We sell household appliances under our own brand and want a robot vacuum cleaner made for us under contract. It is for flats and houses with hard floors and short carpet, and it will be used daily by people who never open a tool box.

1. Volume: 50,000 a year.
2. The rigid body must turn on the spot within a 370 mm circle and be no taller than 85 mm. Soft bristles may reach further.
3. Mass at most 3 kg, with battery and empty bin.
4. Fan suction of 5 kPa. The rating is 14.4 V and 35 W while cleaning.
5. Cleaned path at least 130 mm wide. On one side it must also sweep at least 10 mm beyond the body, along skirting boards.
6. Travel at 0.25 m/s or more, and cross door thresholds of 15 mm.
7. Hold at least 500 ml of dust, up to 0.2 kg, and still drive and steer properly when full. The owner empties it and changes the filter without tools.
8. Use our stock battery: 14.4 V, 3,200 mAh, 37 × 68 × 37 mm, 200 g. The owner may use a screwdriver to replace it.
9. Clean for 50 minutes at full suction, and recharge within 6 hours.
10. Fit our charging dock. It gives 19 V at 1 A through two contacts at 90 mm centres, 120 mm ahead of the robot's centre and 13 mm above the floor.
11. Notice stairs, walls, furniture and being lifted. One switch must cut every drive, on the dock too.
12. Survive a 60 kg person stepping on it.
13. Whatever gathers hair must come off without tools.

# The design

**1. What the brief asks of the structure**

I plan for 2.5 kg empty and 2.7 kg full. Three cases size the machine:
- Climbing a threshold sets the wheel torque.
- A full bin tries to lift the nose.
- A 60 kg foot loads the wheel arms.

**2. A round body, 330 mm across and 77 mm high**

A square-fronted body would reach corners better. The suction mouth with a wheel module on each side needs 279 mm, though. Inside a 370 mm turning circle, a square front of that width could reach only √(185² − 140²) = 121 mm ahead of the axle. The caster's well, set far forward for balance, reaches 143 mm. A disc of 330 mm holds them all and can turn against a wall without catching.

**3. Keeping the nose down with a full bin**

- The wheels stand on the centre line, 220 mm apart, with one swivel caster in front. The bin takes the rear, where it slides straight out.
- Battery and blower therefore go in front. With the battery at the same distance behind the axle, the centre of mass would move back by 0.2 × 126/2.7 = 9 mm.
- Four steel plates over the caster, about 167 g in all, add to this. I estimate the centre of mass 21 mm ahead of the axle when empty. Full, it is (2.5 × 21 − 0.2 × 100)/2.7 = 12 mm ahead.
- The caster then carries 2.7 × 9.81 × 12/111 = 2.9 N. Without the plates only 5 mm would remain. The dead weight is the price of a rear bin.

**4. Wheels that drop, and a roller that doesn't**

- The underside is 10 mm above the floor, so a 15 mm threshold lifts the body. Rigid wheels would then hang in the air.
- Each wheel sits on an arm that swings 25° and lets it drop 25 mm.
- A long tension spring pulls at about 9 N (estimate). At the tyre that is 9 × 40/58 = 6 N, less than the wheel carries. On flat floor the arm thus rests on its upper stop and the roller keeps its height.

**5. Wheel torque and gears**

- With a full bin each wheel carries about 11.8 N. A 70 mm wheel meets a 15 mm square edge at 55°, which asks 11.8 × 0.035 × sin 55° = 0.34 N m. The motor and gears give 0.42 N m at peak and 0.1 N m continuously.
- The ratio is 56/13 × 46/12 × 31/10 = 51:1. Two stages would need a last gear of some 72 teeth at module 0.8, and its case would hang about 4 mm above the floor. Three stages keep it nearly 16 mm up, measured under its lowest screw boss.
- The last mesh carries 0.42/0.0124 = 34 N, or 34/(4.6 × 0.8 × 0.33) = 28 MPa at the tooth root. In this mesh acetal runs against nylon.
- The arm halves are glass-filled nylon. The 5 mm steel axle runs in a sintered bush.

**6. Lifting dirt off the floor**

- The roller is 157 mm long and lies 7 mm behind the axle, so rocking hardly changes its height. Tufts overlap the floor by 1 mm and soft blades by 0.4 mm.
- A motor rated 8 W drives it at 1,300 rpm through 6.7:1. The rated 0.04 N m needs 0.04 × 136 = 5.4 W.
- A rubber scraper behind it must follow the floor, so it hangs on a floating frame that drops 1.5 mm and rises 2.4 mm.
- Guard, roller and side brush come off by hand. The roller tilts off a square drive.
- The side brush turns at 150 rpm and sweeps a 70 mm radius from 107 mm right of centre. That is 177 mm, against a body of 165 mm.

**7. One sealed air path**

- Air goes from the roller through an 80 × 13 mm port into the bin, and up through mesh and HEPA filter. It then runs forward through a flat duct to the blower and out at the left side.
- A rubber flap keeps dust in when the fan stops.
- The joints use soft foam, about 5 kPa at 30% squeeze. Narrow beads on the bin press into it, so the bin seats with about 3 N.

**8. Sensing and power**

- Five infrared sensors look down: three along the front and one behind each wheel, 43 mm behind the axle on the left and 60 mm on the right. With the front three alone, the robot could back over a stair unawares.
- Nothing watches for walls behind. The robot therefore backs only along the track it has just come by, or off the dock, where the owner may have set it by hand; the manual asks for clear floor there. It backs at 0.1 m/s at most: 0.1 s to react and braking at 1 m/s² take 10 + 5 = 15 mm of the 43 mm. Forward at 0.3 m/s that would be 30 + 45 = 75 mm, and the caster runs only 148 − 111 = 37 mm behind the nose sensor. There the controller must react in 0.03 s and brake at 2 m/s²: 9 + 23 = 32 mm.
- Five more sensors look out through the bumper's window. The bumper moves 4 mm and works a microswitch on each side. Another switch at each arm reports lifting.
- A wall in direct sun can blind the outward sensors, and then the bumper finds it. Glare under a downward sensor reads as a drop. The needless stop is safe but leaves floor uncleaned, so the receivers' gain has to be set to bear sunlight.
- The path from the battery bears the 5.5 A peak: two contacts a pole, a 6 A fuse, then the rocker switch. Every drive lies behind that switch and the charger before it.
- Each lead to the main board has its own keyed plug. The rear downward sensors are wired to the side ones, which pass their signals on. Leads loop where they meet the moving arms, and the battery lead lets the pack lie outside while it is unplugged.

**9. Making 50,000 a year**

- PC-ABS, injection moulded: chassis, shells, covers, housings and guard. Deep faces have 0.6° of draft. The chassis floor is 3 mm, with 1.6 mm ribs.
- PC, moulded: bin, bin lid, filter frame, windows and button.
- Acetal and nylon, moulded: gears, caster and latch.
- Natural rubber, moulded: tyres and scraper. TPE and TPU, overmoulded: roller blades and side brush hub.
- ABS, moulded: roller core, its plugs and the sensor hoods.
- Foam, felt and rubber sheet, die-cut: seals and blower mounts.
- Steel and brass: headed axles and caster stem, stamped keepers, plates and charging pads, coiled springs.
- FR4: circuit boards.
- Bought: motors, blower, bearing, pins, switches, filter, bristles, battery and screws.

**10. Assembly**

1. Build the wheel modules, brush head, guard, side drive, caster, duct and bin as units.
2. Fit pads, sensors, switches, gaskets, caster and balance plates to the chassis.
3. Lower in the brush head, side drive and wheel modules, then blower, duct and main board. Plug in the leads.
4. Slide in the bin, and close the top shell with eight screws from below.
5. Add springs, bumper and its strip.
6. Fit battery and hatch, guard and side brush.

For service, the battery needs one screw. Bin, filter, guard, roller and side brush need none.

**11. Check against the brief**

- Volume: moulds and stampings throughout suit 50,000 a year.
- Size: met, 330 mm of 370 mm and 77 mm of 85 mm.
- Mass: met by estimate, 2.5 kg of 3 kg; to be weighed.
- Suction: the blower is rated 5 kPa. What reaches the floor is to be tested.
- Power: missed at full suction, 14.4 × 2.9 A = 42 W. Holding 35 W means running the 25 W blower at about 18 W, with less suction. Question to the buyer: may the rating be 42 W, or does 35 W come before full suction?
- Path: met with the present roller, to be checked again once the wheels can come off. The blades sweep 153 mm, and the side brush reaches 12 mm past the side.
- Speed: met, 490°/s × 35 mm = 0.30 m/s against 0.25 m/s.
- Threshold: missed if both wheels meet a square edge together, else to be tested. Strip and sensor housings pass at 19 mm and the torque suffices. The caster's roller, 12.5 mm in radius, can't climb 15 mm, so its domed fork has to slide up the edge. Two wheels meeting a square edge together would need a friction of tan 55° = 1.4, so such an edge may have to be taken at an angle. Rubber gives about 0.8, so the tyres need blocks deep enough to hook over the edge; trials must set the depth.
- Bin: met. About 180 cm² × 30 mm = 540 ml lies below the filter, less some 45 ml for ramps and scoop, and there are more than 200 ml beside the filter: about 700 ml against 500 ml. The caster stays loaded with 0.2 kg.
- Battery: the stock pack fits behind its hatch at its nominal 37 × 68 mm; the pocket narrows to 37.3 × 68.5 mm. The buyer must give the pack's largest size, and the pocket be widened if that is more.
- Running time: met with a fresh pack, 3.2/2.9 = 1.1 h. The 50 minutes take 2.4 Ah, so the pack may lose nearly a quarter of its capacity.
- Charging: 3.2/0.8 = 4 h plus the final taper, about 4.6 h estimated; to be tested.
- Dock: met. The pads lie at 90 mm centres, 120 mm ahead and 13 mm up.
- Sensing and switch: provided, with stairs watched in front and behind. No sensor watches for walls behind the robot; there it relies on the track it has just come by, and at the dock on clear floor. That stays open: the buyer must agree to it, or the rear needs a contact switch. Sensing is to be tested on dark carpet and in sunlight, and stopping at a stair both forward and backing.
- 60 kg: to be tested. I estimate 165 N and 160 MPa in the S355 strap that holds each arm's pivot pin. It yields at 355 MPa. The mouldings are unproven; arms, upper stops and caster socket have to be calculated first.
- Hair: met for the roller and side brush, which come off by hand. Missed for the wheels, which stay on; a labyrinth keeps hair from their bearings, but it has to be picked off in place. Each wheel must come off its axle by hand; the room for it has to be worked out, and may cost some of the roller's length, of which the path can spare 153 − 130 = 23 mm. To be tested for the caster, whose roller and pin are snapped into the fork from below.

**12. Next steps**

The model below doesn't have these changes yet. All three points hold up release.
1. Deeper tyre blocks (now 1.8 mm on the right, chevrons on the left) and removable wheels: both change moulds.
2. Rating: the buyer's answer settles the blower's power and the rating plate.
3. Rear and battery: the buyer's answers settle whether the rear needs a contact switch and the pocket has to be widened. Either would change moulds.

design.py (build123d, millimetres) builds the pieces and their assembly, and ends with product, the parts list, where each made piece names the folder of its shop programs. Its other words: bodies: what moves as one, the first standing still; joins: how the copies of a body hold; joints: a tree, each at 0 in the pose drawn; stops: copies that meet at the end of a range; couples: gears, screws, belts and cables; followers: pushed along until they touch; rolls: how it runs on the floor; springs: their two ends; cables: drawn only; order: each copy with the way it comes from, and how far; show: about six seconds of the product at work; along: threaded on before the wire is fixed; limbs: a latch, tab or flap that bends as part of its piece; yearly: how many are made in a year; spec: the ratings, loads, sizes and flows of such a product; drives: what moves each axis; tools: tool points with their payload. Part 1 of 4:

FILE: design.py
"""AECO robot vacuum cleaner. The nose points to -y; the robot's right side is -x."""

import math
from functools import cache

from build123d import *


# Mouldings and screws
DRAFT = 0.6
WALL = 3
THIN = 1.6
PLAY = 0.3
PILOT, PASS, POST = 2.3, 3.2, 6.0  # ST2.9: pilot hole, clearance hole, post
PILOT_S, PASS_S, POST_S = 1.8, 2.4, 5.0  # ST2.2
LUG, LAND = 2.0, 2.9

# Body
BUMPER_R, BODY_R, HEIGHT = 165, 163.5, 77
CLEAR = 10  # underside above the floor
RAMP = math.tan(math.radians(13))
FLATS = ((0, 123), (22, 126))  # centre y and radius of the two circles that bound the flat underside
TAB_Z = CLEAR + WALL + 0.1  # tabs of hatch and guard lie on the floor
RIM_R, WING_R, LEDGE_R, TOP_LEDGE_R = 144.5, 161.2, 158.5, 157.5
LEDGE_Z, DECK_Z = 23, 25.2
FRONT_WALL_Z, FRONT_WALL_ARC = 54, (-33, 60)
ROOF_Z, TOP_Z = 73, 75  # top shell's plate where it is relieved
TRIM_R, SPRUE_HOLE = 146, 6
SKIRT_Z = 19.4
WING_FRONT = ((140, 3.9), (170, 16.1))
SHELL_SCREWS = ((45, -139), (-45, -139), (118, -78), (-125, -79), (147, 12.5), (-147, 12.5), (122, 85), (-122, 85))
SHELL_SEAT_Z, SHELL_POST_Z = 53.8, 56
RIB_Z = 22
RIBS = (((-3, -96), (-3, -24)), ((-28, -36), (74, -36)), ((-28, -52), (-3, -52)), ((-28, -79), (8, -79)), ((24, -96.5), (106, -96.5)), ((-100, -42), (-67, -42)), ((-81, -54), (-81, -24)),
        ((48, -48), (99, -48)), ((48, -62), (99, -62)), ((66, -62), (66, -24)), ((86, -113), (86, -35)), ((60, -128), (60, -96.5)), ((86, -84), (116, -84)))
WING_RIBS = (((99, 46), (154, 46)), ((106, 58), (150, 58)), ((106, 73), (143, 73)), ((122, 34), (157, 34)), ((135, 34), (135, 73)))
LABEL = ((-5, -77, 2), (66, -77, 2), (66, -31), (62, -27), (-5, -27, 2))
ROCKER = (-151.5, 30, 48)  # power switch
VENT_Y, VENT_Z = ((27, 41.5), (43.5, 58)), range(50, 67, 4)  # exhaust slots
SOUNDER, SOUNDER_HIGH = (42, -84.5), 3.7
BUTTON_Y, BUTTON_D, BUTTON_BOARD_Z, BUTTON_SCREW_X = -131, 20, 64.4, 15
BUTTON_BOARD = (38, 22)
BOARD_T = 1.6

# Bumper; angles count from the nose toward +x
BUMPER_TRAVEL = 4
BUMPER_SWING = 1.5  # degrees about the far stop peg when it is struck from the side
BUMPER_IN_R, BUMPER_Z, BUMPER_LUG_Z = 162.5, 22.6, 31
STRIP_R, STRIP_Z = (151.5, 163), 19
STRIP_REBATE, STRIP_REBATE_Z = (150, 154, 66, 72), 21.2  # radii and angles, and its floor
STRIP_SCREW_R, STRIP_SCREW_ANGLES = 156.5, (8.8, 34, 62, 88.5, -8.8, -34, -62, -88.5)
STOP_PEG = (54, -143.5)
WINDOW_X, WINDOW_Z = 136, (42, 62)
SPRING_X, SPRING_Y, SPRING_Z = 62, (-133.5, -148.5), 36
BUMP_SWITCH = (73, -129)
SWITCH, SWITCH_PINS = (12.8, 5.8, 6.5), (5.08, 3.5)  # D2F size with a hinge lever: long, wide, high; pitch and length of the three pins in its base
LEVER_AT, LEVER, LEVER_SWING, LEVER_PRESSED = (-5.2, 5.6), (12.4, 4, 0.3), 15, 7.35  # its hinge; long, wide, thick; it trips at 8 degrees, and is pressed to this height above the base

# Sensors, pads, battery
CLIFF_R, CLIFF_ANGLES, CLIFF, CLIFF_Z = 148.5, (0, 77.6, -77.6, 107, -114), (29, 7.6), 19  # the last two look down behind the wheels, clear of the duct's post and the power switch
CLIFF_DIVIDER = 1.8
CLIFF_SHOULDER, CLIFF_BOARD_Z = 3.4, 23.5
CLIFF_BOARD, CLIFF_LEAD_X = (26, 7), 10.4
IR_BOARD, IR_LEAD_X, IR_PEG_X = (30, 10), 13.4, -12.8  # obstacle and wall boards
IR_EYES, IR_HOOD = (-9.2, -2, 5.2), (8.3, 8)  # emitter; the hood's width and depth
IR_R, IR_ANGLES, IR_WALL_ANGLE, IR_Z = 148, (13.3, -13.3, 39.5, -39.5), -52, 38
PAD_AT, PAD_TILT, PAD, PAD_T, PAD_LEG = (45, -120, 13.3), 12, (15.5, 20.5), 0.4, 6
HATCH, HATCH_T, HATCH_SCREW, HATCH_TAB_Y = (-69, -26, -104, -27), 2, (-21.5, -65.5), (-42, -70)
HATCH_SEAT_Z = 13.8
PACK, PACK_AT, POCKET_Z = (37, 68, 37), (-47.5, -63.2, 16.2), 54.6  # four 18650 cells, two by two
BATTERY_SOCKET = (PACK_AT[0], -100)  # under the main board
MAIN_BOARD = ((-70, -116, 3), (75, -116, 3), (75, -78, 3), (-14, -78, 3), (-14, -31, 3), (-70, -31, 3))
MAIN_BOARD_Z, MAIN_SCREWS = 58.5, ((-63, -111), (69, -110), (-19, -37), (-3, -87))
# Mouths of the main board's sockets: x, y and the way they face, 0 being forward
SOCKETS = {"right cliff": (-53.7, -116, 0), "wall": (-42.8, -116, 0), "right outer": (-31.4, -116, 0), "right inner": (0.7, -116, 0), "nose cliff": (11.5, -116, 0),
           "dock": (20.4, -116, 0), "left inner": (29.9, -116, 0), "left bump": (39.5, -116, 0), "left outer": (49.1, -116, 0), "left cliff": (59.9, -116, 0),
           "left drop": (75, -102, 90), "left wheel": (75, -90, 90), "fan": (58, -78, 180), "button": (-14, -62, 90), "roller": (-34, -31, 180),
           "right wheel": (-70, -48, 270), "power switch": (-70, -66, 270), "right drop": (-70, -77, 270), "side brush": (-70, -88, 270), "right bump": (-70, -103, 270)}

# Caster
CASTER_Y, CASTER_WELL_R, CASTER_WELL_Z = -119, 24, 29
CASTER_TRAIL, CASTER_D, CASTER_W = 8, 25, 22
FORK_R, FORK_Z = 22.5, (7.5, 27.6)
STEM_D, STEM_Z, COLLAR_D, COLLAR_Z, SOCKET_Z = 5, (27, 49), 7.8, 34, 46
GROOVE_D, GROOVE_Z = 4, (SOCKET_Z + 0.15, SOCKET_Z + 0.9)  # for DIN 6799 4
# Steel plates over the caster balance the dust: with a full bin the centre of mass stays 12 ahead of the axle
NOSE_PLATE, NOSE_PLATES, NOSE_PLATE_Z, NOSE_SCREW_X = (68, 29, 3), 4, CASTER_WELL_Z + 2, 29

# Wheel modules; places are (y, z), and x counts outward from the middle
WHEEL_D, TYRE_X, HUB_D = 70, (102, 118), 58
AXLE = (0, WHEEL_D / 2)
PIVOT, DROP = (-58, 26.5), 25
WELL = ((100, -63.8), (138, -63.8), (138, 19), (121, 19), (121, 39), (100, 39))
WELL_FRONT = -37.4
ARM_X = (118.5, 126, 133)  # inner face, joint, outer face
ARM_PLATE = 1.8
MODULE, SHIFT = 0.6, 0.3  # gears
PINION_Z = 12
ARM_STAGES = ((0.5, 13, 56, SHIFT), (MODULE, PINION_Z, 46, SHIFT), (0.8, 10, 31, 0.35))  # module, pinion, wheel and shift from the motor on: 51:1, and 28 MPa in the last teeth at 0.42 N m
ARM_GEAR_WIDTHS = ((2.3, 3.5), (3, 4.8), 4.7)  # wheel and pinion of the two compound gears; axle gear
ARM_GEAR_X, ARM_PINION_X = (120.6, 128.5, 131.1), 127.9  # axle gear's inner face, outer faces of the two compound gears
ARM_PIN_X, PIVOT_PIN_X, ROLLER_PIN_X, SIDE_PIN_Z = (119.3, 115.3, 133.3), (110.6, 138.6), (-94.9, -82.9), (24, 38)  # ends of the pins, both in blind holes
ARM_SCREWS = ((-18.5, 26), (3, 18.6), (-43, 29), (8, 49.6))
ARM_EAR, ARM_PEG, SPRING_ANCHOR_Y, ARM_SPRING_X = (-50, 66.4), (-46, 44), 10, 127.2
ARM_FINGER, ARM_STOP = (-44, 33.5), (8, 53.6)  # for the drop switch; the upper stop, close beside the tyre
AXLE_D, AXLE_HEX, AXLE_X, BUSH = 5, 7, (103.4, 121.8, 124), (5, 8, 10)  # bush to ISO 2795
COVER_X, COVER_ROOF_Z = (100.4, 139.6), 70.9
KEEPER, KEEPER_Z = (9, 17.4, 2), PIVOT[1] + 1.5  # steel strap over the pivot pin's inner end
COVER_SCREWS = ((110, -69.2, KEEPER_Z + KEEPER[2]), (144.5, -6, 33), (128, 26, 33))  # x, y and the underside of each lug
DROP_SWITCH = (110, -42.6, 17.8)
WHEEL_MOTOR, MOTOR_HOLES, TAPPED, TERMINAL_AT = (24.4, 30.8), 17, 3.85, 9.5  # 370 can
ENCODER_TAB, MAGNET, HALL_R = (19, 14), (16, 2, 2.5), 6.4  # the Hall latches lie under the magnet's face

# Main roller
ROLLER, ROLLER_R, ROLLER_X = (7, 19.5), 20.5, (-76, 81)  # the tufts bend by 1 on a hard floor, the blades by 0.4
ROLLER_SQUARE, CAP_X = 5.9, (ROLLER_X[1] + 1.6, 93.2)
CORE_R, CORE_BORE, BLADE_R = 11, 18, 19.9
BLADES, BLADE_TWIST, BLADE_TURN = 4, 70, 28  # angles from straight down toward the rear
TUFT_D, TUFT_PITCH, TUFT_SWEEP, TUFT_LOWEST = 2.5, 5, 1.6, 45
GUARD, GUARD_Z, MOUTH = (-86, 97.6, -20, 45), 5, (-81, 86, -11, 22)
GUARD_LATCH_X, GUARD_TAB_X, GUARD_BAR_X, BARB_Z = (-53, 57.5), (-45, 50), (-27.5, 32.5), TAB_Z
SCRAPER_SCREW_X, SCRAPER_SCREW_Y = (-73, -23, 28, 78), 32.5
FLOAT_Y, FLOAT_ARM, FLOAT_Z = (-14.4, 37.5), 1.5, 8  # the floating frame inside the guard: its ends, its side arms, and the seat of the scraper
FLOAT_PIVOT, FLOAT_SWING, FLOAT_PEG_Y = (-12.2, 9.8), (-2.5, 4), (20, 23)  # the scraper's lip drops 1.5 and rises 2.4
HOOD_Z, TUNNEL_R, HOOD_REAR = 15, 21.2, 43.7
FLOAT_RAMP, GUARD_RAMP_Z, CASE_FOOT_Z = ((26.4, 8.7), (36.9, 19.5)), 18.6, 12.4
HOOD_SCREW_UNDER, HOOD_SCREW, CASE_SCREW, HOOD_LUG_Z = (-92, -21), (80.5, -27.5), (-91.5, 38.5), 22
HOOD_EARS = ((-19.5, 27), (32, 47.5))
CASE_X = (-81, -83, -94, -95.8)  # plate, its back, rim, cover
ROLLER_TEETH = (32, 24, 60)  # output gear, compound gear's small and large wheel
ROLLER_MOTOR, ROLLER_MOTOR_HOLES = (27.7, 37.8), 16  # 385 can

# Side brush
BRUSH_AT, BRUSH_ANGLE, BRUSH_R, BRUSH_HUB_R = (-107, -87), 92, 70, 12
BRUSH_ARM_R, BRUSH_ARM_Z, BRUSH_DROOP, BRISTLE_BEND = 25, 8.6, 12, 2  # the arms aim the bristles' tips 2 below the floor
BRUSH_HEX, BRUSH_NECK, BRUSH_KNOB, BRUSH_NECK_Z = 5.8, 4, 4.8, (10.6, 12)
DISH_R, DISH_Z = 35, 18.5
SIDE_MODULE, SIDE_SHIFT, SIDE_TEETH = 0.5, 0.4, (47, 10, 64)
SIDE_CASE_Z = (25.5, 27.1, 37.5, 39.2)  # underside, floor, rim, lid
SIDE_GEAR_Z = (31.2, 34.1, 34.7)  # upper faces of the drive gear, the compound gear and the pinion
SIDE_SCREWS = ((-77, -69), (-104, -105))
SIDE_MOTOR = (24.4, 18.7)  # 320 can

# Air path
FAN_AT, FAN_R, FAN_Z, FAN_EYE = (24, -57), 34, (14, 24, 44), 26
FAN_EARS, FAN_OUTLET = ((24, -97.5), (-16.5, -52), (60, -77)), (55.5, 72.5, -45.5, -28.5)
MOUNT, MOUNT_Z, WASHER = (11.4, 5.4, 2), (22.3, 27.7), (9, 3.2, 0.8)  # a rubber ring on each side of an ear, squeezed by 15%
DUCT_Z, DUCT_WALL = (46, 67.5), 2
DUCT_SCREWS = ((-18, -27.8), (48.2, -27.5), (135, 66.5))
THROAT_Y, BULKHEAD_Y, FRAME_Y = 43.5, 46.9, (48.5, 48.3)  # faces of the inlet's and the outlet's gasket frames
PORT_X, INLET_Z, OUTLET_Z = 40, (26, 39), (55, 63.2)
GASKET, BAY_GASKET, SEAL, SQUEEZE = 4, 5, 2, 0.3  # foam, each squeezed by about 30%
HEAD_GASKET, HEAD_GASKET_AT = (173, 21.5, 3), (2.5, 33.25)

# Bin
BIN_FRONT, BIN_FLARE = (68, 53.2), 36.7  # corner of the bay, and the angle at which its sides spread
BAY_X, BIN_WING_Z = 105, 15.6
BIN_WALL, BIN_Z, LID_T = 2.5, 68.6, 2
BEAD_Z = BIN_Z - SEAL * (1 - SQUEEZE)  # crest of the bead that presses into the lid's seal
RIM_Z = BEAD_Z - 0.7
BIN_NOSE, WING_RAMP = ((72, BIN_FRONT[1] + 0.7), (BAY_X - 0.6, 64.5)), (7, 30)  # slanted front edge of a wing; length and angle of its lead-in
BIN_EAR, BIN_EAR_Z = (65.5, 70.5), 63.6  # along the bay's edge; two ears carry the bin beside its centre of mass
BIN_GROOVES = (((106.5, 87.5), (122.5, 100.5)), ((106.5, 93), (120.5, 105)), ((106.5, 98.8), (118.5, 109.5)))
BIN_GATE = (0, 99)
SCOOP_Y, SCOOP_X, SCOOP_SLOPE, SCOOP_R = 124, (26.5, 32.5), 0.43, 158.5
PANEL_SCREW_Y, PANEL_SEAT_Z, PANEL_X, PANEL_Z = 151.5, 24.7, 30, 28
NICHE_Y, LATCH_FACE, LATCH_Z, LATCH_TRAVEL = 144, 160.65, (47, 66), 3.7
FILTER, FILTER_Y, FILTER_Z = (90, 56, 9.5), 58.85, 43
HEPA_Z, FRAME_TOP_Z = FILTER_Z + 2 + SEAL * (1 - SQUEEZE), RIM_Z
CATCH_X, CATCH_WIDE, CATCH_Z = (57, 20), 13, (51, 56)  # the lid's front and rear catches; their tip and catching edge


def toward(start, length, angle):
    return start[0] + length * math.cos(math.radians(angle)), start[1] + length * math.sin(math.radians(angle))


def bearing_of(a, b):
    return math.degrees(math.atan2(b[1] - a[1], b[0] - a[0]))


def swung(point, angle):
    """Where a point of the gear arm lies when the wheel has dropped by that angle."""
    return toward(PIVOT, math.dist(PIVOT, point), bearing_of(PIVOT, point) - angle)


def floated(point, angle):
    """Where a point of the floating frame lies when it has risen by that angle."""
    return toward(FLOAT_PIVOT, math.dist(FLOAT_PIVOT, point), bearing_of(FLOAT_PIVOT, point) + angle)


def on_rim(radius, angle):
    return toward((0, 0), radius, angle - 90)


def struck(point):
    """Where a point of the bumper comes to lie when it is struck from the left."""
    peg = (-STOP_PEG[0], STOP_PEG[1])
    return toward(peg, math.dist(peg, point), bearing_of(peg, point) + BUMPER_SWING)


def bay_edge(length, back=0.0):
    return toward(toward(BIN_FRONT, length, BIN_FLARE), back, BIN_FLARE + 90)


# Shaft centres, from the numbers of teeth
ARM_CENTRES = [module * (pinion + wheel) / 2 for module, pinion, wheel, _ in ARM_STAGES]
ARM_GEAR_2 = toward(AXLE, ARM_CENTRES[2], 150)
ARM_GEAR_1 = toward(ARM_GEAR_2, ARM_CENTRES[1], 170)
ARM_MOTOR = toward(ARM_GEAR_1, ARM_CENTRES[0], 174)
ROLLER_GEAR = toward(ROLLER, MODULE * (ROLLER_TEETH[0] + ROLLER_TEETH[1]) / 2, 105)
ROLLER_DRIVE = toward(ROLLER_GEAR, MODULE * (ROLLER_TEETH[2] + PINION_Z) / 2, 105)
CASE_SCREWS = [toward(ROLLER_GEAR, 21.8, a) for a in (150, 40, -35)]
SIDE_GEAR = toward(BRUSH_AT, SIDE_MODULE * (SIDE_TEETH[0] + SIDE_TEETH[1]) / 2, 5)
SIDE_DRIVE = toward(SIDE_GEAR, SIDE_MODULE * (SIDE_TEETH[2] + SIDE_TEETH[1]) / 2, -62)
ARM_MOTOR_SCREWS = [toward(ARM_MOTOR, MOTOR_HOLES / 2, a) for a in (90, 270)]
ROLLER_MOTOR_SCREWS = [toward(ROLLER_DRIVE, ROLLER_MOTOR_HOLES / 2, a) for a in (15, 195)]
SIDE_MOTOR_SCREWS = [toward(SIDE_DRIVE, MOTOR_HOLES / 2, a) for a in (28, 208)]
STRIP_SCREWS = [on_rim(STRIP_SCREW_R, a) for a in STRIP_SCREW_ANGLES]
FILTER_MID = (0, FILTER_Y + THIN + 0.2 + FILTER[1] / 2)
NOSE_SCREWS = [(x, CASTER_Y) for x in (NOSE_SCREW_X, -NOSE_SCREW_X)]
ROLLER_MID = sum(ROLLER_X) / 2
SIDES = (1, -1)  # left, right
ALONG_X = Plane.YZ  # sketches in (y, z), heights along +x
ALONG_Y = Plane.XZ  # sketches in (x, z), heights along -y


# Sketches

def outline(*points):
    """A closed outline; a third number rounds that corner."""
    face = Face(Wire.make_polygon([(p[0], p[1], 0) for p in points]))
    for x, y, radius in (p for p in points if len(p) > 2):
        face = face.fillet_2d(radius, [face.vertices().sort_by_distance((x, y, 0))[0]])
    return face if face.normal_at().Z > 0 else -face


def rect(x0, x1, y0, y1, radius=0):
    return outline(*[(x, y, radius)[:3 if radius else 2] for x, y in ((x0, y0), (x1, y0), (x1, y1), (x0, y1))])


def centred(at, wide, long, radius=0):
    return rect(at[0] - wide / 2, at[0] + wide / 2, at[1] - long / 2, at[1] + long / 2, radius)


def disc(radius, at=(0, 0)):
    return Face(Wire.make_circle(radius, Plane((at[0], at[1], 0))))


def hexagon(flats):
    return outline(*[toward((0, 0), flats / math.sqrt(3), 60 * k) for k in range(6)])


def both_sides(*points):
    """An outline that is symmetric about x = 0, from its +x half."""
    return outline(*points, *[(-p[0], *p[1:]) for p in reversed(points)])


def band(points, width):
    """A rib of that width along a line of points."""
    ways = [bearing_of(a, b) for a, b in zip(points, points[1:])]
    turns = [(a, (b - a + 180) % 360 - 180) for a, b in zip([ways[0], *ways], [*ways, ways[-1]])]
    left, right = ([toward(p, width / 2 / math.cos(math.radians(t / 2)), a + t / 2 + side) for p, (a, t) in zip(points, turns)] for side in (90, -90))
    return outline(*left, *reversed(right))


def slot(a, b, width):
    return band([a, b], width) + disc(width / 2, a) + disc(width / 2, b)


def sector(r0, r1, a0, a1):
    return (disc(r1) - disc(r0)) & outline((0, 0), *[on_rim(3 * r1, a0 + (a1 - a0) * k / 4) for k in range(5)])


def merged(first, *rest):
    return first.fuse(*rest)


def mirrored(sketch):
    return [sketch, Sketch([f if f.normal_at().Z > 0 else -f for f in sketch.mirror(Plane.YZ).faces()])]


def gear(module, teeth, shift, addendum=1.0):
    """Involute spur gear, 20 degrees, with 0.15 module of backlash in the pair; a tooth points along +x."""
    pressure, pitch = math.radians(20), module * teeth / 2
    base, root, tip = pitch * math.cos(pressure), pitch - module * (1.25 - shift), pitch + module * (addendum + shift)
    involute = lambda a: math.tan(a) - a
    half = lambda r: math.degrees((math.pi / 2 + 2 * shift * math.tan(pressure) - 0.075) / teeth + involute(pressure) - involute(math.acos(min(base / r, 1))))
    foot = base + 0.02 if base > root - 0.1 else root
    foot, edges = max(foot, root + 0.1) if foot > root else root, []
    for k in range(teeth):
        spot = lambda r, side, k=k: toward((0, 0), r, 360 * k / teeth + side * half(max(r, foot)))
        edges += [Edge.make_three_point_arc(*[spot(r, side) for r in (foot, 0.6 * foot + 0.4 * tip, tip)]) for side in (-1, 1)]
        edges += [Edge.make_line(spot(tip, -1), spot(tip, 1)), Edge.make_line(spot(root, 1), spot(root, -1, k + 1))]
        edges += [Edge.make_line(spot(root, side), spot(foot, side)) for side in (-1, 1) if foot > root]
    face = Face(Wire(edges))
    return face if face.normal_at().Z > 0 else -face


# Features

def drafted(sketches, z0, z1, draft=DRAFT, on=Plane.XY):
    """Extrusions from z0 to z1. The sketch holds at z0, and the sides lean in toward z1 by the draft."""
    solids, way = [], math.copysign(1, z1 - z0)
    for face in (f for s in (sketches if isinstance(sketches, list) else [sketches]) for f in s.faces()):
        solid = Solid.extrude(face.moved(Location((0, 0, z0))), (0, 0, z1 - z0))
        if draft:
            solid = solid.draft([f for f in solid.faces() if abs(f.normal_at().Z) < 0.5], Plane((0, 0, z0), z_dir=(0, 0, way)), draft)
        solids.append(solid.moved(on.location))
    return solids


def pad(sketches, z0, z1, draft=DRAFT, on=Plane.XY):
    add(drafted(sketches, z0, z1, draft, on))


def pocket(sketches, z0, z1, draft=DRAFT, on=Plane.XY):
    add(drafted(sketches, z0, z1, draft, on), mode=Mode.SUBTRACT)


def both_ways(sketch, z, z0, z1):
    """An extrusion from z0 to z1 that is drafted away from the parting at z."""
    return merged(*drafted(sketch, z, z0), *drafted(sketch, z, z1))


def turned(profile, at=(0, 0), on=Plane.XY):
    """A body of revolution from (radius, height) points."""
    return Solid.revolve(Plane.XZ * outline(*profile), 360, Axis.Z).moved(on.location * Location((at[0], at[1], 0)))


def discs(diameter, places):
    return [disc(diameter / 2, p) for p in places]


def posts(places, diameter, top, foot, on=Plane.XY):
    """Drafted posts that have that diameter at their top."""
    pad(discs(diameter, places), top, foot, -DRAFT, on)


def cored(places, diameter, mouth, end, on=Plane.XY, lead=0.3):
    """Core pins with a lead-in at the mouth. Pilot holes taper; deep seats and bores have draft up to a straight land at their end."""
    r, way, depth, slope = diameter / 2, math.copysign(1, end - mouth), abs(end - mouth), math.tan(math.radians(DRAFT))
    if diameter in (PILOT, PILOT_S):
        wide, tail = r, [(r - depth * slope, end)]
    elif depth > LAND + 1 and diameter * depth > 26:
        wide, tail = r + (depth - LAND) * slope, [(r, end - way * LAND), (r, end)]
    else:
        wide, tail = r, [(r, end)]
    return [turned([(0, mouth - way * lead), (wide + 2 * lead, mouth - way * lead), (wide, mouth + way * lead), *tail, (0, end)], p, on) for p in places]


def holes(places, diameter, mouth, end, on=Plane.XY, lead=0.3):
    add(cored(places, diameter, mouth, end, on, lead), mode=Mode.SUBTRACT)


def grown(sketch, by):
    return Face(sketch.face().outer_wire().offset_2d(by, Kind.INTERSECTION))


def common(first, *rest):
    for other in rest:
        first = (first & (other[0] if isinstance(other, list) else other)).solid()
    return first


@cache
def underside(lift=0.0):
    """All that lies above the dished underside, lifted by so much."""
    z = CLEAR + lift
    front, rear = (turned([(0, z), (flat, z), (230, z + (230 - flat) * RAMP), (230, 95), (0, 95)], (0, y)).rotate(Axis((0, y, 0), (0, 0, 1)), 90 if y else -90) for y, flat in FLATS)
    return (front & rear).solid()


def under(sketch, lift, draft=0):
    """What lies within the sketch, up to so far above the underside."""
    return [s for prism in drafted(sketch, CLEAR - 1, 40, draft) for s in (prism - underside(lift)).solids()]


# Chassis and shells

def wings(back=0.0):
    return both_sides(*[(x, y + back) for x, y in WING_FRONT], (170, 175))


def bay():
    return both_sides(BIN_FRONT, bay_edge(120), (164, 190))


def dish(lift=0.0):
    """The bowl in which the side brush turns."""
    radius = DISH_R ** 2 / 20 + 5
    bowl = Solid.make_sphere(radius + lift, angle1=30).moved(Location((*BRUSH_AT, CLEAR + 10 - radius), (0, 0, 220)))
    return bowl.split(Plane.XY.offset(DISH_Z + lift), Keep.BOTTOM)


def chassis_plan(inset=0.0):
    return merged(disc(RIM_R - inset), disc(WING_R - inset) & wings(1.1 * inset), disc(14.5 - inset, BRUSH_AT))


def hatch_plan(more=0.0):
    x0, x1, y0, y1 = HATCH
    return rect(x0 - more, x1 + more, y0 - more, y1 + more, 2 + more)


def battery_room():
    x0, x1, y0, y1 = HATCH
    return rect(x0 + 2.4, x1 - 2.4, y0 + 1.4, y1 - 1.4, 1.5)


def cliff_plan(angle, more=0.0):
    return Rot(0, 0, angle) * centred((0, -CLIFF_R), CLIFF[0] + 2 * more, CLIFF[1] + 2 * more, 1.5 + more)


def cliff_halves(angle, long, wide, radius):
    """The two shafts of a cliff sensor, one on each side of the opaque divider."""
    return [Rot(0, 0, angle) * half for half in mirrored(rect(CLIFF_DIVIDER / 2, long / 2, -CLIFF_R - wide / 2, -CLIFF_R + wide / 2, radius))]


def pad_plane(side):
    """The face on which a charging pad lies; it leans with the ramp."""
    return Plane(Location((side * PAD_AT[0], *PAD_AT[1:]), (-PAD_TILT, 0, 0)))


def gasket_plan(window, wide):
    return rect(-PORT_X - wide, PORT_X + wide, window[0] - wide, window[1] + wide, wide)


def bulkhead_windows():
    """Inlet, outlet and the two catches of the guard."""
    ports = [rect(-PORT_X, PORT_X, *z, 2) for z in (INLET_Z, OUTLET_Z)]
    catches = [rect(x - 8, x + 8, CLEAR + WALL, 19) for x in GUARD_LATCH_X]
    return drafted(ports, -FRAME_Y[0] - 4, -BULKHEAD_Y + 3, on=ALONG_Y) + drafted(catches, -BULKHEAD_Y - 2, -BULKHEAD_Y + 3, 0, ALONG_Y)


def rocker_window():
    return drafted(centred(ROCKER[1:], 12.7, 19), ROCKER[0] - 1, ROCKER[0] + 3, 0, ALONG_X)


def sensor_tower(angle, foot, back=0.0):
    """Two grooved posts and a web, for an infrared board that stands upright"""
    place, half = Rot(0, 0, angle), IR_BOARD[1] / 2
    sides = drafted([place * centred((s * (half + 0.7), back / 2 - IR_R), 2.8, 5 + back) for s in SIDES], foot, IR_Z + 11)
    web = drafted(place * centred((0, -IR_R), 2 * half, 2.4), foot, IR_Z)
    return merged(*sides, *web) - drafted(place * centred((0, -IR_R), 2 * half + 0.2, BOARD_T + 0.15), IR_Z, IR_Z + 12, -DRAFT)


def wheel_well(more=0.0):
    return outline(*[(x + math.copysign(more, x - 110), y + math.copysign(more, y)) for x, y in WELL])


def chassis_outside():
    """Ramped underside, rim, and the ledge under which the bumper's strip slides."""
    plan = chassis_plan() - bay()
    tub = common(drafted(plan, DECK_Z, CLEAR - 1)[0], underside()) - dish()
    ledge = disc(LEDGE_R) & rect(-153, 153, -170, 12)
    return merged(tub, *drafted(plan, DECK_Z, HEIGHT, 0), *drafted(ledge, LEDGE_Z, HEIGHT, 0))


def make_chassis():
    foot, root = CLEAR - 1, DECK_Z - 1
    hatch_tab = ((HATCH[1] - 2, HATCH_SCREW[1]), (HATCH_SCREW[0] + 4, HATCH_SCREW[1]))
    caster, (inner, outer) = (0, CASTER_Y), (PIVOT_PIN_X[0] - 1.6, ARM_X[0] - 0.1)
    cradle_ribs = ((inner, inner + 3.4, 4), (inner + 1, outer - 1, 0.9), (outer - 2.8, outer, 4))
    # Screw posts: places, top and depth of the pilot
    seats = (([(s * COVER_SCREWS[0][0], COVER_SCREWS[0][1]) for s in SIDES], KEEPER_Z, 10), *[([(s * x, y) for s in SIDES], z, 8.4) for x, y, z in COVER_SCREWS[1:]],
             (SIDE_SCREWS, SIDE_CASE_Z[2] - LUG, 10), ((HOOD_SCREW, CASE_SCREW), HOOD_LUG_Z, 9.5), (DUCT_SCREWS, DUCT_Z[0], 22), (MAIN_SCREWS, MAIN_BOARD_Z, 22),
             (NOSE_SCREWS, NOSE_PLATE_Z, 12))
    with BuildPart() as chassis:
        # Tub, its floor bulged over the side brush's bowl
        pad(disc(170), foot - 1, DECK_Z, 0)
        room = drafted(merged(chassis_plan(WALL), *mirrored(wheel_well(0.9))), DECK_Z + 1, foot)[0]
        add(common(room, underside(WALL)) - dish(WALL), mode=Mode.SUBTRACT)
        # Wheel wells: rim, splash wall, cradle of the pivot pin, pocket of the drop switch
        add(drafted(mirrored(wheel_well(1.8) - wheel_well()), foot, DECK_Z)
            + drafted(mirrored(rect(WELL[0][0] - 1.8, WELL[0][0], -25, WELL[-1][1] + 1.8)), foot, DUCT_Z[0] - 1)
            + drafted(mirrored(merged(*[rect(x0, x1, PIVOT[0] - half, PIVOT[0] + half) for x0, x1, half in cradle_ribs])), foot, KEEPER_Z - 0.2)
            + drafted(mirrored(centred(DROP_SWITCH, SWITCH[0] + 3.2, SWITCH[1] + 3.2)), foot, DROP_SWITCH[2] + 3))
        # Battery pocket with the rebate of its hatch; caster well and socket
        add(under(hatch_plan(2), HATCH_T + WALL, DRAFT) + drafted(rect(HATCH[0] + 0.6, HATCH[1] - 0.6, HATCH[2] - 0.4, HATCH[3] + 0.4, 1.4), foot, POCKET_Z + 2)
            + drafted(slot(*hatch_tab, 15.6), foot, HATCH_SEAT_Z + 2) + drafted(disc(POST_S / 2, HATCH_SCREW), 22, foot, -DRAFT)
            + drafted(disc(CASTER_WELL_R + 2, caster), foot, CASTER_WELL_Z + 2) + drafted(disc(STEM_D + 2, caster), CASTER_WELL_Z, COLLAR_Z + 3)
            + drafted(disc(STEM_D, caster), SOCKET_Z, COLLAR_Z, -DRAFT))
        # Bulkhead and walls of the bin's bay, rails for the bin, rim of the brush housing, panel of the power switch
        half = [(92, BULKHEAD_Y), (BAY_X + 1.3, 61), (BAY_X + 1.3, 79.8), bay_edge(73, -1.6)]
        ramped = drafted(outline((60, foot), (80, foot), (80, BIN_WING_Z - 2), (76.6, BIN_WING_Z - 0.03), (60, BIN_WING_Z - 0.03)), -110, 110, 0, ALONG_X)
        stops = (GUARD[0] - 2, GUARD_TAB_X[0] - 7, GUARD_TAB_X[0] + 7, GUARD_TAB_X[1] - 7, GUARD_TAB_X[1] + 7, 72)
        add(drafted(band([(-x, y) for x, y in reversed(half)] + half, 2.6), foot, ROOF_Z - 1)
            + [common(rail, ramped) for rail in drafted(mirrored(rect(101.5, 103.5, 62, 79)), foot, BIN_WING_Z)]
            + drafted([rect(a, b, GUARD[2] - 2.6, GUARD[2] - 0.6) for a, b in zip(stops[::2], stops[1::2])] + [disc(5.2, HOOD_SCREW_UNDER)], foot, HOOD_Z)
            + drafted(rect(ROCKER[0] - 0.4, ROCKER[0] + 2, ROCKER[1] - 10, ROCKER[1] + 10), foot, ROCKER[2] + 13)
            + drafted([rect(ROCKER[0] + 0.5, ROCKER[0] + 9, y - 1.1, y + 1.1) for y in (ROCKER[1] - 9.4, ROCKER[1] + 9.4)], foot, ROCKER[2] + 13))
        # Bosses of the shell screws, posts, ribbed seats of the blower's mounts, and two rests for the main board
        add(drafted(discs(11.2, SHELL_SCREWS), foot, SHELL_POST_Z + 1)
            + [s for places, top, _ in seats for s in drafted(discs(POST - 0.4, places), top, foot, -DRAFT)]
            + drafted(discs(MOUNT[1] - 0.2, FAN_EARS), MOUNT_Z[1], foot, -DRAFT)
            + drafted([centred(p, MOUNT[0], 1.4) + centred(p, 1.4, MOUNT[0]) for p in FAN_EARS], MOUNT_Z[0], foot, -DRAFT)
            + drafted(mirrored(rect(COVER_SCREWS[0][0] - 1.6, COVER_SCREWS[0][0] + 1.6, COVER_SCREWS[0][1], WELL[0][1] - 1)), foot, root)
            + drafted(mirrored(rect(CASTER_WELL_R + 1, NOSE_SCREW_X - 1.5, CASTER_Y - 1.5, CASTER_Y + 1.5)), NOSE_PLATE_Z - 0.5, foot, -DRAFT)
            + drafted(discs(3, [(HATCH[0] + 5, HATCH[3] - 9), (HATCH[0] + 5, HATCH[2] + 24)]), MAIN_BOARD_Z, POCKET_Z + 1, -DRAFT))
        # Floor ribs
        ribs = merged(*[band(line, THIN) for line in RIBS], *[s for line in WING_RIBS for s in mirrored(band(line, THIN))])
        add(drafted(ribs - disc(23, FAN_AT), RIB_Z, foot, -DRAFT))
        add(chassis_outside(), mode=Mode.INTERSECT)
        # On the underside: cliff sensor housings, pad frames, the bulge of the roller's gear and the rib beside it
        add(drafted([cliff_plan(a, 1.4) for a in CLIFF_ANGLES[:3]], DECK_Z, CLIFF_Z)
            + drafted([cliff_plan(a, 1.4) for a in CLIFF_ANGLES[3:]], DECK_Z, CLIFF_Z - 1.5, -DRAFT)  # the rear two stand on the floor
            + [s for side in SIDES for s in drafted(centred((0, 0), PAD[0] + 5.5, PAD[1] + 4.5, 4.5), 0, 3.6, -28, pad_plane(side))]
            + drafted(disc(14, ROLLER) & rect(-20, 30, 0, CLEAR + 1), -99, GUARD[0], 0, ALONG_X)
            + drafted(rect(GUARD[0] - 2, GUARD[0], -16, 43), CLEAR + 1, CLEAR - 1, 0))
        # On the ledge: front wall, seats of the bumper's springs and switches, sensor towers; gasket frames on the bulkhead
        seat = rect(SPRING_X - 4.7, SPRING_X + 4.7, SPRING_Y[0] - 6.5, SPRING_Y[0] + 5.6) - rect(SPRING_X - 3.1, SPRING_X + 3.1, SPRING_Y[0] - 9, SPRING_Y[0] - 0.12)
        switch = (BUMP_SWITCH[0], BUMP_SWITCH[1] - SWITCH[2] / 2)
        add(drafted(sector(RIM_R - 2.1, RIM_R - 0.1, *FRONT_WALL_ARC), root, FRONT_WALL_Z)
            + drafted(mirrored(seat), root, SPRING_Z + 4)
            + drafted(mirrored(rect(SPRING_X - 0.8, SPRING_X + 0.8, SPRING_Y[0] - 6.3, SPRING_Y[0] + 1)), root, SPRING_Z - 3.1)
            + drafted(mirrored(centred(switch, SWITCH[1] + 3, SWITCH[2] + 3)), root, DECK_Z + 3)
            + drafted(mirrored(rect(switch[0] - 3.5, switch[0] + 3.5, BUMP_SWITCH[1] + 0.1, BUMP_SWITCH[1] + 2.1)), root, DECK_Z + 10)
            + drafted(mirrored(Rot(0, 0, IR_ANGLES[0]) * rect(6, 8.5, -IR_R - 1.5, 1 - RIM_R)), root, IR_Z + 10)
            + [sensor_tower(angle, root, 2 * (angle > FRONT_WALL_ARC[0])) for angle in IR_ANGLES]
            + [s for z, y in zip((INLET_Z, OUTLET_Z), FRAME_Y) for s in drafted(gasket_plan(z, BAY_GASKET), -BULKHEAD_Y, -y, on=ALONG_Y)])
        # Through the ledge: reliefs for the bumper's lugs, slots for its stop pegs, room for the pivot bosses, sensor shafts, switch seats
        reliefs = [merged(disc(5.3, on_rim(151, a)), slot((x, y - 9), (x, y + BUMPER_TRAVEL), 6.2), band([on_rim(151, a), on_rim(162, a)], 9))
                   for a, (x, y) in zip(STRIP_SCREW_ANGLES, STRIP_SCREWS)]
        reliefs += [s for p in STRIP_SCREWS[2:4] for s in mirrored(disc(3.2, struck(p)))]  # the side lugs swing inward when the bumper is struck from the side
        slots = mirrored(rect(STOP_PEG[0] - 1.75, STOP_PEG[0] + 1.75, STOP_PEG[1] - 1.5, STOP_PEG[1] + 2 + BUMPER_TRAVEL, 1))
        add(drafted(reliefs + slots, LEDGE_Z - 0.2, DECK_Z + 0.01, 0)
            + drafted(mirrored(rect(ARM_X[2], COVER_X[1] + 0.5, PIVOT[0] - 4.1, PIVOT[0] + 4.1)), LEDGE_Z - 0.4, DECK_Z + 1, 0)
            + drafted([half for a in CLIFF_ANGLES for half in cliff_halves(a, CLIFF[0] + 0.1, CLIFF[1] + 0.1, 0.8)], CLIFF_Z + CLIFF_SHOULDER, CLIFF_Z - 5, -DRAFT)
            + drafted([half for a in CLIFF_ANGLES for half in cliff_halves(a, CLIFF[0] - 2, CLIFF[1], 0.6)], CLIFF_Z + CLIFF_SHOULDER, CLIFF_BOARD_Z, 0)
            + drafted([Rot(0, 0, a) * centred((0, -CLIFF_R), CLIFF[0] - 2, CLIFF[1], 0.6) for a in CLIFF_ANGLES], CLIFF_BOARD_Z, DECK_Z + 1, -1)
            + drafted(mirrored(rect(switch[0] - 1.1, switch[0] + 1.1, switch[1], BUMP_SWITCH[1] + 3)), DECK_Z, DECK_Z + 11, -DRAFT)
            + drafted(mirrored(centred((switch[0], switch[1] - 4), LEVER[1] + 0.6, 4)), DECK_Z, DECK_Z + 4, 0)
            + drafted(mirrored(centred(switch, SWITCH[1] + 0.2, SWITCH[2] + 0.2)), DECK_Z, DECK_Z + 4, 0), mode=Mode.SUBTRACT)
        # Pockets and ribs that show in the gap inside the bumper's strip; the dimples of two gates
        pockets = [*mirrored(sector(RIM_R + 1, RIM_R + 5, 22.5, 26)), sector(RIM_R + 1, RIM_R + 3.5, 43, 58), *mirrored(disc(1.8, on_rim(RIM_R + 2.6, 29.5)))]
        pocket(pockets, LEDGE_Z - 0.2, LEDGE_Z + 0.7, 0)
        pad([s for y in (-54.5, -52, -49.5) for s in mirrored(rect(135, 150, y - 0.6, y + 0.6) & disc(RIM_R + 5))], LEDGE_Z + 0.1, LEDGE_Z - 1.2, 0)
        add([s for dimple in mirrored(disc(2, (104, 50))) for s in under(dimple, 0.3)], mode=Mode.SUBTRACT)
        # Through the floor: wheels, guard with its finger recesses, side brush, the pads' legs; the label's recess
        cradle = disc(1.55, PIVOT) + rect(PIVOT[0] - 1.55, PIVOT[0] + 1.55, PIVOT[1], PIVOT[1] + 4)
        add(drafted(mirrored(wheel_well() & rect(0, 170, WELL_FRONT, 50)), foot, DECK_Z, -DRAFT)
            + drafted(rect(GUARD[0] - PLAY, GUARD[1] + PLAY, GUARD[2] - PLAY / 2, GUARD[3] + PLAY), 4, HOOD_Z + 0.5, 0)
            + drafted(disc(12.5, ROLLER), -97.2, GUARD[0], 0, ALONG_X)
            + drafted([rect(x - 8.5, x + 8.5, GUARD[3] - 1, 51.5) for x in GUARD_LATCH_X], foot, CLEAR + 1.4)
            + drafted(disc(4, BRUSH_AT), DISH_Z - 1, DECK_Z, 0) + drafted(outline(*LABEL), foot, CLEAR + 0.2, 0)
            + drafted(mirrored(centred(DROP_SWITCH, SWITCH[0] + 0.2, SWITCH[1] + 0.2)), DROP_SWITCH[2], DROP_SWITCH[2] + 4, 0)
            + drafted(mirrored(centred((DROP_SWITCH[0] - 1.2, DROP_SWITCH[1]), SWITCH[0] + 2, 3)), DROP_SWITCH[2] - SWITCH_PINS[1] - 0.3, DROP_SWITCH[2] + 4, -DRAFT)
            + [c for s in SIDES for c in drafted(cradle, s * (PIVOT_PIN_X[0] - 0.2), s * (ARM_X[0] + 0.5), 0, ALONG_X)]
            + [s for side in SIDES for s in drafted(centred((0, 0), PAD[0] + 3, PAD[1] + 1, 3), 2.4, 7, -14, pad_plane(side))]
            + drafted([centred((side * PAD_AT[0] + s * (PAD[0] / 2 - 0.3), PAD_AT[1] + 0.25), 1.2, PAD_LEG + 1.4) for side in SIDES for s in SIDES], foot, 18, 0), mode=Mode.SUBTRACT)
        # From below: battery pocket with the window of its socket and the slots of the hatch's tabs; caster well
        add(under(hatch_plan(), HATCH_T) + drafted(battery_room(), foot, POCKET_Z)
            + drafted(slot(*hatch_tab, 12) & rect(HATCH[1] - 1, 0, -90, 0), foot, HATCH_SEAT_Z)
            + drafted(centred((BATTERY_SOCKET[0], BATTERY_SOCKET[1] - 1), 17, 10), POCKET_Z - 11, POCKET_Z + 3, -DRAFT)
            + drafted([rect(HATCH[0] - 4, HATCH[0] + 0.1, y - 5, y + 5) for y in HATCH_TAB_Y], CLEAR + WALL, 16, 0)
            + drafted([rect(HATCH[0], HATCH[0] + 4, y - 5, y + 5) for y in HATCH_TAB_Y], foot, 15.4, 0)
            + drafted(disc(CASTER_WELL_R, caster), foot, CASTER_WELL_Z) + drafted(disc(STEM_D + 0.1, caster), CASTER_WELL_Z - 1, COLLAR_Z + 1.05), mode=Mode.SUBTRACT)
        # Two ribs keep the cells clear of their plug
        pad([rect(x - 0.9, x + 0.9, HATCH[2] + 1, PACK_AT[1] - PACK[1] / 2 - 0.2) for x in (PACK_AT[0] - 15, PACK_AT[0] + 15)], POCKET_Z + 1, PACK_AT[2] + 4)
        # Air ports, the notch for the exhaust, the seats of the bin's ears and the power switch's window
        add(bulkhead_windows() + rocker_window() + drafted(rect(66, 112, 42, 63.5), DUCT_Z[0] - 0.4, HEIGHT, -DRAFT)
            + drafted(mirrored(rect(118, 135, 84, 100)), BIN_EAR_Z - 0.03, HEIGHT, -DRAFT), mode=Mode.SUBTRACT)
        # Screw holes, and the bore of the caster's stem
        add(drafted(discs(7.6, SHELL_SCREWS), foot, SHELL_SEAT_Z) + drafted(discs(POST + 0.3, SHELL_SCREWS), SHELL_POST_Z, SHELL_POST_Z + 2, -15)
            + drafted(discs(PASS, SHELL_SCREWS), SHELL_SEAT_Z - 1, SHELL_POST_Z + 1, 0)
            + drafted(disc(3.5, HOOD_SCREW_UNDER), foot, HOOD_Z - LUG) + drafted(disc(PASS / 2, HOOD_SCREW_UNDER), CLEAR, HOOD_Z + 1, 0)
            + [pin for places, top, depth in seats for pin in cored(places, PILOT, top, top - depth)]
            + cored(FAN_EARS, PILOT, MOUNT_Z[1], MOUNT_Z[1] - 13) + cored([HATCH_SCREW], PILOT_S, HATCH_SEAT_Z, 20.5) + cored([caster], STEM_D + 0.15, COLLAR_Z + 1.05, SOCKET_Z + 0.5), mode=Mode.SUBTRACT)
    return chassis.part


def skirt_openings():
    """Exhaust slots on the left, and the window of the power switch on the right"""
    vents = drafted([rect(*y, z - 1.35, z + 1.35, 1) for y in VENT_Y for z in VENT_Z], 166, 146, on=ALONG_X)
    return vents, drafted(centred(ROCKER[1:], 17, 23, 2), -166, -154, on=ALONG_X)


def sound_holes():
    return discs(1.8, [SOUNDER, *[toward(SOUNDER, 3.1, 60 * k) for k in range(6)]])

def make_top_shell(drilled=True):
    rim_z = BIN_Z + LID_T + 0.4
    with BuildPart() as shell:
        # Rear half: raised ring and skirt, cut away for the bin
        add(turned([(TRIM_R + 0.3, ROOF_Z), (TRIM_R + 0.3, HEIGHT), (BODY_R - 0.6, HEIGHT, 4), (BODY_R, SKIRT_Z), (BODY_R - 2, SKIRT_Z),
                    (BODY_R - 2.6, TOP_Z, 2), (TRIM_R + 2.6, TOP_Z), (TRIM_R + 2.3, ROOF_Z)]))
        add(drafted(wings(), SKIRT_Z, HEIGHT + 1, -DRAFT), mode=Mode.INTERSECT)
        pocket(both_sides(BIN_FRONT, bay_edge(120), (164, 190)), SKIRT_Z - 1, rim_z)
        pad(mirrored(band([(153.5, 10.3), (161.6, 13.6)], 1.6)), TOP_Z + 0.5, DECK_Z + PLAY, 0.52)
        pad(mirrored(band([(155.5, -4), (155.5, 11.3)], 1.8)), ROOF_Z + 0.5, BUMPER_LUG_Z + 0.5, 0.52)  # screens the gap behind the bumper
        # Plate, its ledge under the bumper's flange, and the rim round the trim plate
        pad(merged(disc(TRIM_R + 1), disc(TOP_LEDGE_R) & rect(-170, 170, -170, 12.5)), ROOF_Z, TOP_Z, 0)
        pad(disc(TRIM_R - 1) - [*mirrored(rect(COVER_X[0] - 1, 170, WELL[0][1] - 3, 16)), disc(BUTTON_D / 2 + 2.5, (0, BUTTON_Y))], ROOF_Z, TOP_Z - WALL, 0)
        pad(disc(TRIM_R + 2.1) - disc(TRIM_R + 0.3), TOP_Z, HEIGHT, 0)
        # Guide ribs for the bin, ribs that keep the infrared boards in their grooves, and the sounder's chimney
        for s in SIDES:
            pad(outline((52, ROOF_Z), (52, BIN_Z + LID_T + 0.25), (124, BIN_Z + LID_T + 0.25), (130, ROOF_Z)), s * 60, s * 61.4, 0, ALONG_X)
        for angles, foot in ((IR_ANGLES, IR_Z), ([IR_WALL_ANGLE], SIDE_CASE_Z[3])):
            pad([Rot(0, 0, a) * centred((0, -IR_R), 1.4, 5) for a in angles], ROOF_Z + 0.5, foot + IR_BOARD[0] + PLAY)
        pad(disc(5.8, SOUNDER) - disc(4.4, SOUNDER), ROOF_Z, MAIN_BOARD_Z + BOARD_T + SOUNDER_HIGH + 0.6)
        pocket(sound_holes(), ROOF_Z - 2, HEIGHT, 0)
        # Posts for the chassis screws and the button board
        posts(SHELL_SCREWS[:4], POST, SHELL_POST_Z, ROOF_Z + 1)
        posts(SHELL_SCREWS[4:], POST, SHELL_POST_Z, TOP_Z)
        holes(SHELL_SCREWS, PILOT, SHELL_POST_Z, ROOF_Z)
        places = [(s * BUTTON_SCREW_X, BUTTON_Y) for s in SIDES]
        posts(places, POST_S, BUTTON_BOARD_Z + BOARD_T, ROOF_Z + 0.5)
        holes(places, PILOT_S, BUTTON_BOARD_Z + BOARD_T, ROOF_Z)
        holes([(0, BUTTON_Y)], BUTTON_D + 0.5, ROOF_Z, HEIGHT)
        add([s for group in skirt_openings() for s in group], mode=Mode.SUBTRACT)
        if drilled:  # where the sprue stood
            pocket(disc(SPRUE_HOLE / 2), ROOF_Z - 2, HEIGHT, 0)
    return shell.part


def make_trim_plate():
    with BuildPart() as plate:
        with BuildSketch():
            Circle(TRIM_R)
            with Locations((0, BUTTON_Y)):
                Circle(BUTTON_D / 2 + 0.25, mode=Mode.SUBTRACT)
        extrude(amount=HEIGHT - TOP_Z)
        chamfer(plate.edges().group_by(Axis.Z)[-1], 0.5)
        pocket(sound_holes(), -1, HEIGHT - TOP_Z + 1, 0)
    return plate.part


def make_button():
    r, top = BUTTON_D / 2, HEIGHT - ROOF_Z
    with BuildPart() as button:
        add(turned([(0, -2.5), (1.5, -2.5), (1.6, top - 1.8), (r - 1.7, top - 1.8), (r - 1.6, -1.35), (r + 1.5, -1.35), (r + 1.5, -PLAY), (r, -PLAY), (r - 0.1, top, 0.8), (0, top)]))
    return button.part


def make_battery_hatch():
    x0, x1, y0, y1 = HATCH
    with BuildPart() as hatch:
        add(under(hatch_plan(-0.25), HATCH_T))
        pad(slot((x1 - 2, HATCH_SCREW[1]), (HATCH_SCREW[0] + 1.3, HATCH_SCREW[1]), 11.3) & rect(x1 - 0.7, 0, -90, 0), HATCH_SEAT_Z, CLEAR - 1)
        pad([rect(x - 0.7, x + 0.7, y0 + 22, y1 - 5) for x in (PACK_AT[0] - 13.5, PACK_AT[0] + 13.5)], CLEAR + 1, PACK_AT[2] + 0.7)  # ribs under the cells; the lead lies between them
        add(underside(), mode=Mode.INTERSECT)
        for y in HATCH_TAB_Y:  # tabs
            pad(outline((x0 - 2, TAB_Z), (x0 + 0.25, TAB_Z), (x0 + 0.25, 11), (x0 + 2.4, 11), (x0 + 2.4, TAB_Z + 1.4), (x0 - 1.3, TAB_Z + 1.4), (x0 - 2, TAB_Z + 0.8)), -y - 4, -y + 4, 0, ALONG_Y)
        pocket(disc(2.5, HATCH_SCREW), CLEAR - 1, HATCH_SEAT_Z - 1.8, 0)
        pocket(disc(PASS_S / 2, HATCH_SCREW), CLEAR, HATCH_SEAT_Z + 1, 0)
    return hatch.part


def make_cliff_window():
    """One of a sensor's two windows; it stands on the +x side of the chassis' divider."""
    inner, top = CLIFF_DIVIDER / 2 + 0.1, CLIFF_BOARD_Z - CLIFF_Z
    with BuildPart() as window:
        pad(rect(inner, CLIFF[0] / 2 - 0.05, 0.05 - CLIFF[1] / 2, CLIFF[1] / 2 - 0.05, 0.8), 0.4, CLIFF_SHOULDER, 0)
        pad(rect(inner, CLIFF[0] / 2 - 1.2, 0.15 - CLIFF[1] / 2, CLIFF[1] / 2 - 0.15, 0.8), CLIFF_SHOULDER, top, 0)
        pocket(rect(inner + 1.1, CLIFF[0] / 2 - 2.3, 1.2 - CLIFF[1] / 2, CLIFF[1] / 2 - 1.2, 0.5), top, 1.8)
    return window.part


def make_sensor_hood():
    """Opaque, with a chamber for each eye. The two outer tubes are too narrow to see each other in the bumper's window."""
    (emitter, receiver, transistor), (wide, deep) = IR_EYES, IR_HOOD
    with BuildPart() as hood:
        pad(rect(emitter - 3.2, transistor + 3.2, -wide / 2, wide / 2, 1), 0, deep)
        pad(rect(IR_PEG_X - 1.1, emitter - 2.5, -2, 2), 0, 1.5, 0)
        pad(disc(0.7, (IR_PEG_X, 0)), 0, -1.3, 0)
        pocket([centred((x, 0), 3.8, 5.6, 0.5) for x in (emitter, transistor)], 0, 2.6, 0)
        pocket(centred((receiver, 0), 8.2, 5.8, 0.5), 0, 5)
        pocket([*discs(3, [(emitter, 0), (transistor, 0)]), centred((receiver, 0), 4.4, 5, 1)], 2, deep + 1, -DRAFT)
    return hood.part


def make_nose_plate():
    with BuildPart() as plate:
        with BuildSketch():
            RectangleRounded(*NOSE_PLATE[:2], 4)
            Circle(STEM_D + 2.5, mode=Mode.SUBTRACT)
            with Locations((NOSE_SCREW_X, 0), (-NOSE_SCREW_X, 0)):
                Circle(PASS / 2, mode=Mode.SUBTRACT)
        extrude(amount=NOSE_PLATE[2])
    return plate.part


def make_charging_pad(folded=True):
    """A plate with two legs, which are folded over inside the chassis."""
    half, seat, t = PAD[0] / 2, 2.4, PAD_T
    with BuildPart() as contact:
        pad(centred((0, 0), *PAD, 2.5), -t, 0, 0)
        pocket([centred((s * half, 0), 4 * t + 0.4, PAD_LEG + 1.6) for s in SIDES], -1, 1, 0)
        inner = half - 0.2 - t
        if folded:
            leg = outline((inner - 2, -t), (inner + t, -t, 2 * t), (inner + t, seat + t, 2 * t), (inner - 3, seat + t), (inner - 3, seat), (inner, seat, t), (inner, 0, t), (inner - 2, 0))
        else:
            tip = seat - t + 1.5 * t * math.pi / 2 + 3 - t
            leg = outline((inner - 2, -t), (inner + t, -t, 2 * t), (inner + t, tip), (inner, tip), (inner, 0, t), (inner - 2, 0))
        pad(mirrored(leg), -PAD_LEG / 2, PAD_LEG / 2, 0, ALONG_Y)
    return contact.part


# Bumper

def bumper_opening(more=0.0):
    return drafted(rect(-WINDOW_X - more, WINDOW_X + more, WINDOW_Z[0] - more, WINDOW_Z[1] + more, 4 + more), 80, 170, on=ALONG_Y)[0]


def bumper_wall(r0, r1=None):
    """The ring from r0 out to r1, or to the bumper's drafted face."""
    return turned([(r0, BUMPER_Z), (r1 or BUMPER_R, BUMPER_Z), (r1 or BUMPER_R - 0.6, HEIGHT), (r0, HEIGHT)]).rotate(Axis.Z, 90)


def make_bumper():
    with BuildPart() as bumper:
        with BuildSketch(Plane.XZ):  # wall and top flange
            add(outline((BUMPER_IN_R + 0.1, BUMPER_Z), (BUMPER_R, BUMPER_Z), (BUMPER_R - 0.6, HEIGHT, 4), (152.4, HEIGHT, 0.6), (152.4, TOP_Z + 0.5),
                        (BUMPER_IN_R, TOP_Z + 0.2, 2), (BUMPER_IN_R, BUMPER_LUG_Z)))
        revolve(axis=-Axis.Z, revolution_arc=180)
        # Lugs for the strip's screws
        lugs = [disc(POST_S / 2, p) + band([p, on_rim(BUMPER_IN_R + 1, a)], 2) for a, p in zip(STRIP_SCREW_ANGLES, STRIP_SCREWS)]
        pad(lugs, BUMPER_LUG_Z, BUMPER_Z)
        holes(STRIP_SCREWS, PILOT_S, BUMPER_Z, BUMPER_LUG_Z - 1.2)
        # Spring seats and switch strikers
        ribs = [centred((SPRING_X, SPRING_Z), 1.8, 7.6), centred((SPRING_X, SPRING_Z), 7, 1.8)]
        tongue = [centred((SPRING_X, SPRING_Z), 1.8, 4.4), centred((SPRING_X, SPRING_Z), 4.4, 1.8)]
        striker_y = BUMP_SWITCH[1] - LEVER_PRESSED - BUMPER_TRAVEL
        inside = drafted(mirrored(merged(*ribs)), -SPRING_Y[1], 156, -DRAFT, ALONG_Y) + drafted(mirrored(merged(*tongue)), -SPRING_Y[1] + 0.5, -SPRING_Y[1] - 2.5, 5, ALONG_Y)
        inside += drafted(mirrored(centred((BUMP_SWITCH[0], DECK_Z + SWITCH[0] - 0.1), 2.4, 3.4)), -striker_y, 150, -DRAFT, ALONG_Y)
        add([(s & drafted(disc(BUMPER_IN_R + 1), BUMPER_Z, HEIGHT, 0)[0]).solid() for s in inside])
        add(bumper_opening(), mode=Mode.SUBTRACT)
    return bumper.part


def make_bumper_window():
    with BuildPart() as window:
        add(bumper_wall(BUMPER_IN_R) & bumper_opening(-0.15))
        add((bumper_wall(BUMPER_IN_R - 1.3, BUMPER_IN_R) & bumper_opening(2)).solid() - bumper_opening(-2))
    return window.part


def make_bumper_strip():
    with BuildPart() as strip:
        add(turned([(STRIP_R[0], STRIP_Z), (STRIP_R[1] - 3, STRIP_Z), (STRIP_R[1], BUMPER_Z - 1), (STRIP_R[1], BUMPER_Z), (STRIP_R[0] - 0.05, BUMPER_Z)]).rotate(Axis.Z, 90))
        pocket(both_sides((150, -2.5), (156, 3), (170, 3), (170, 170)), STRIP_Z - 1, BUMPER_Z + 1)
        # Notches that clear the cliff sensors and the side brush over the bumper's travel
        notches = [Rot(0, 0, a) * rect(-16.3 - 4.3 * (a > 0) - 2 * (a < 0), 16.3 + 4.3 * (a < 0) + 2 * (a > 0), -158, -140, 3) for a in CLIFF_ANGLES[:3]]
        pocket(notches + [disc(19, BRUSH_AT)], STRIP_Z - 1, BUMPER_Z + 1)
        pocket(mirrored(sector(*STRIP_REBATE)), BUMPER_Z + 1, STRIP_REBATE_Z)  # passes under the chassis' ribs when the bumper swings
        pad(mirrored(disc(1.5, STOP_PEG)), BUMPER_Z - 1, DECK_Z, 0)  # stop pegs
        pocket([disc(2.4, p) for p in STRIP_SCREWS], STRIP_Z - 1, STRIP_Z + 1.9, 0)
        pocket([disc(PASS_S / 2, p) for p in STRIP_SCREWS], STRIP_Z, BUMPER_Z + 1, 0)
    return strip.part


# Caster: built about the swivel axis, the floor at z = 0

def fork_body(insets=(0, 0, 0, 0, 0), lift=0.0):
    """The dome, lofted through ellipses (z, y of the centre, half width, half length)."""
    rows = ((FORK_Z[0] + lift, 7.5, 18, 13.5), (12.5, 3.4, 20.7, 18.1), (17.5, 1, 21.8, 21), (22.5, 0.2, 22.25, 22.1), (FORK_Z[1] + max(lift, 0), 0, FORK_R, FORK_R))
    return Solid.make_loft([Wire([Edge.make_ellipse(a - inset, b - inset, Plane((0, y, z)))]) for inset, (z, y, a, b) in zip(insets, rows)])
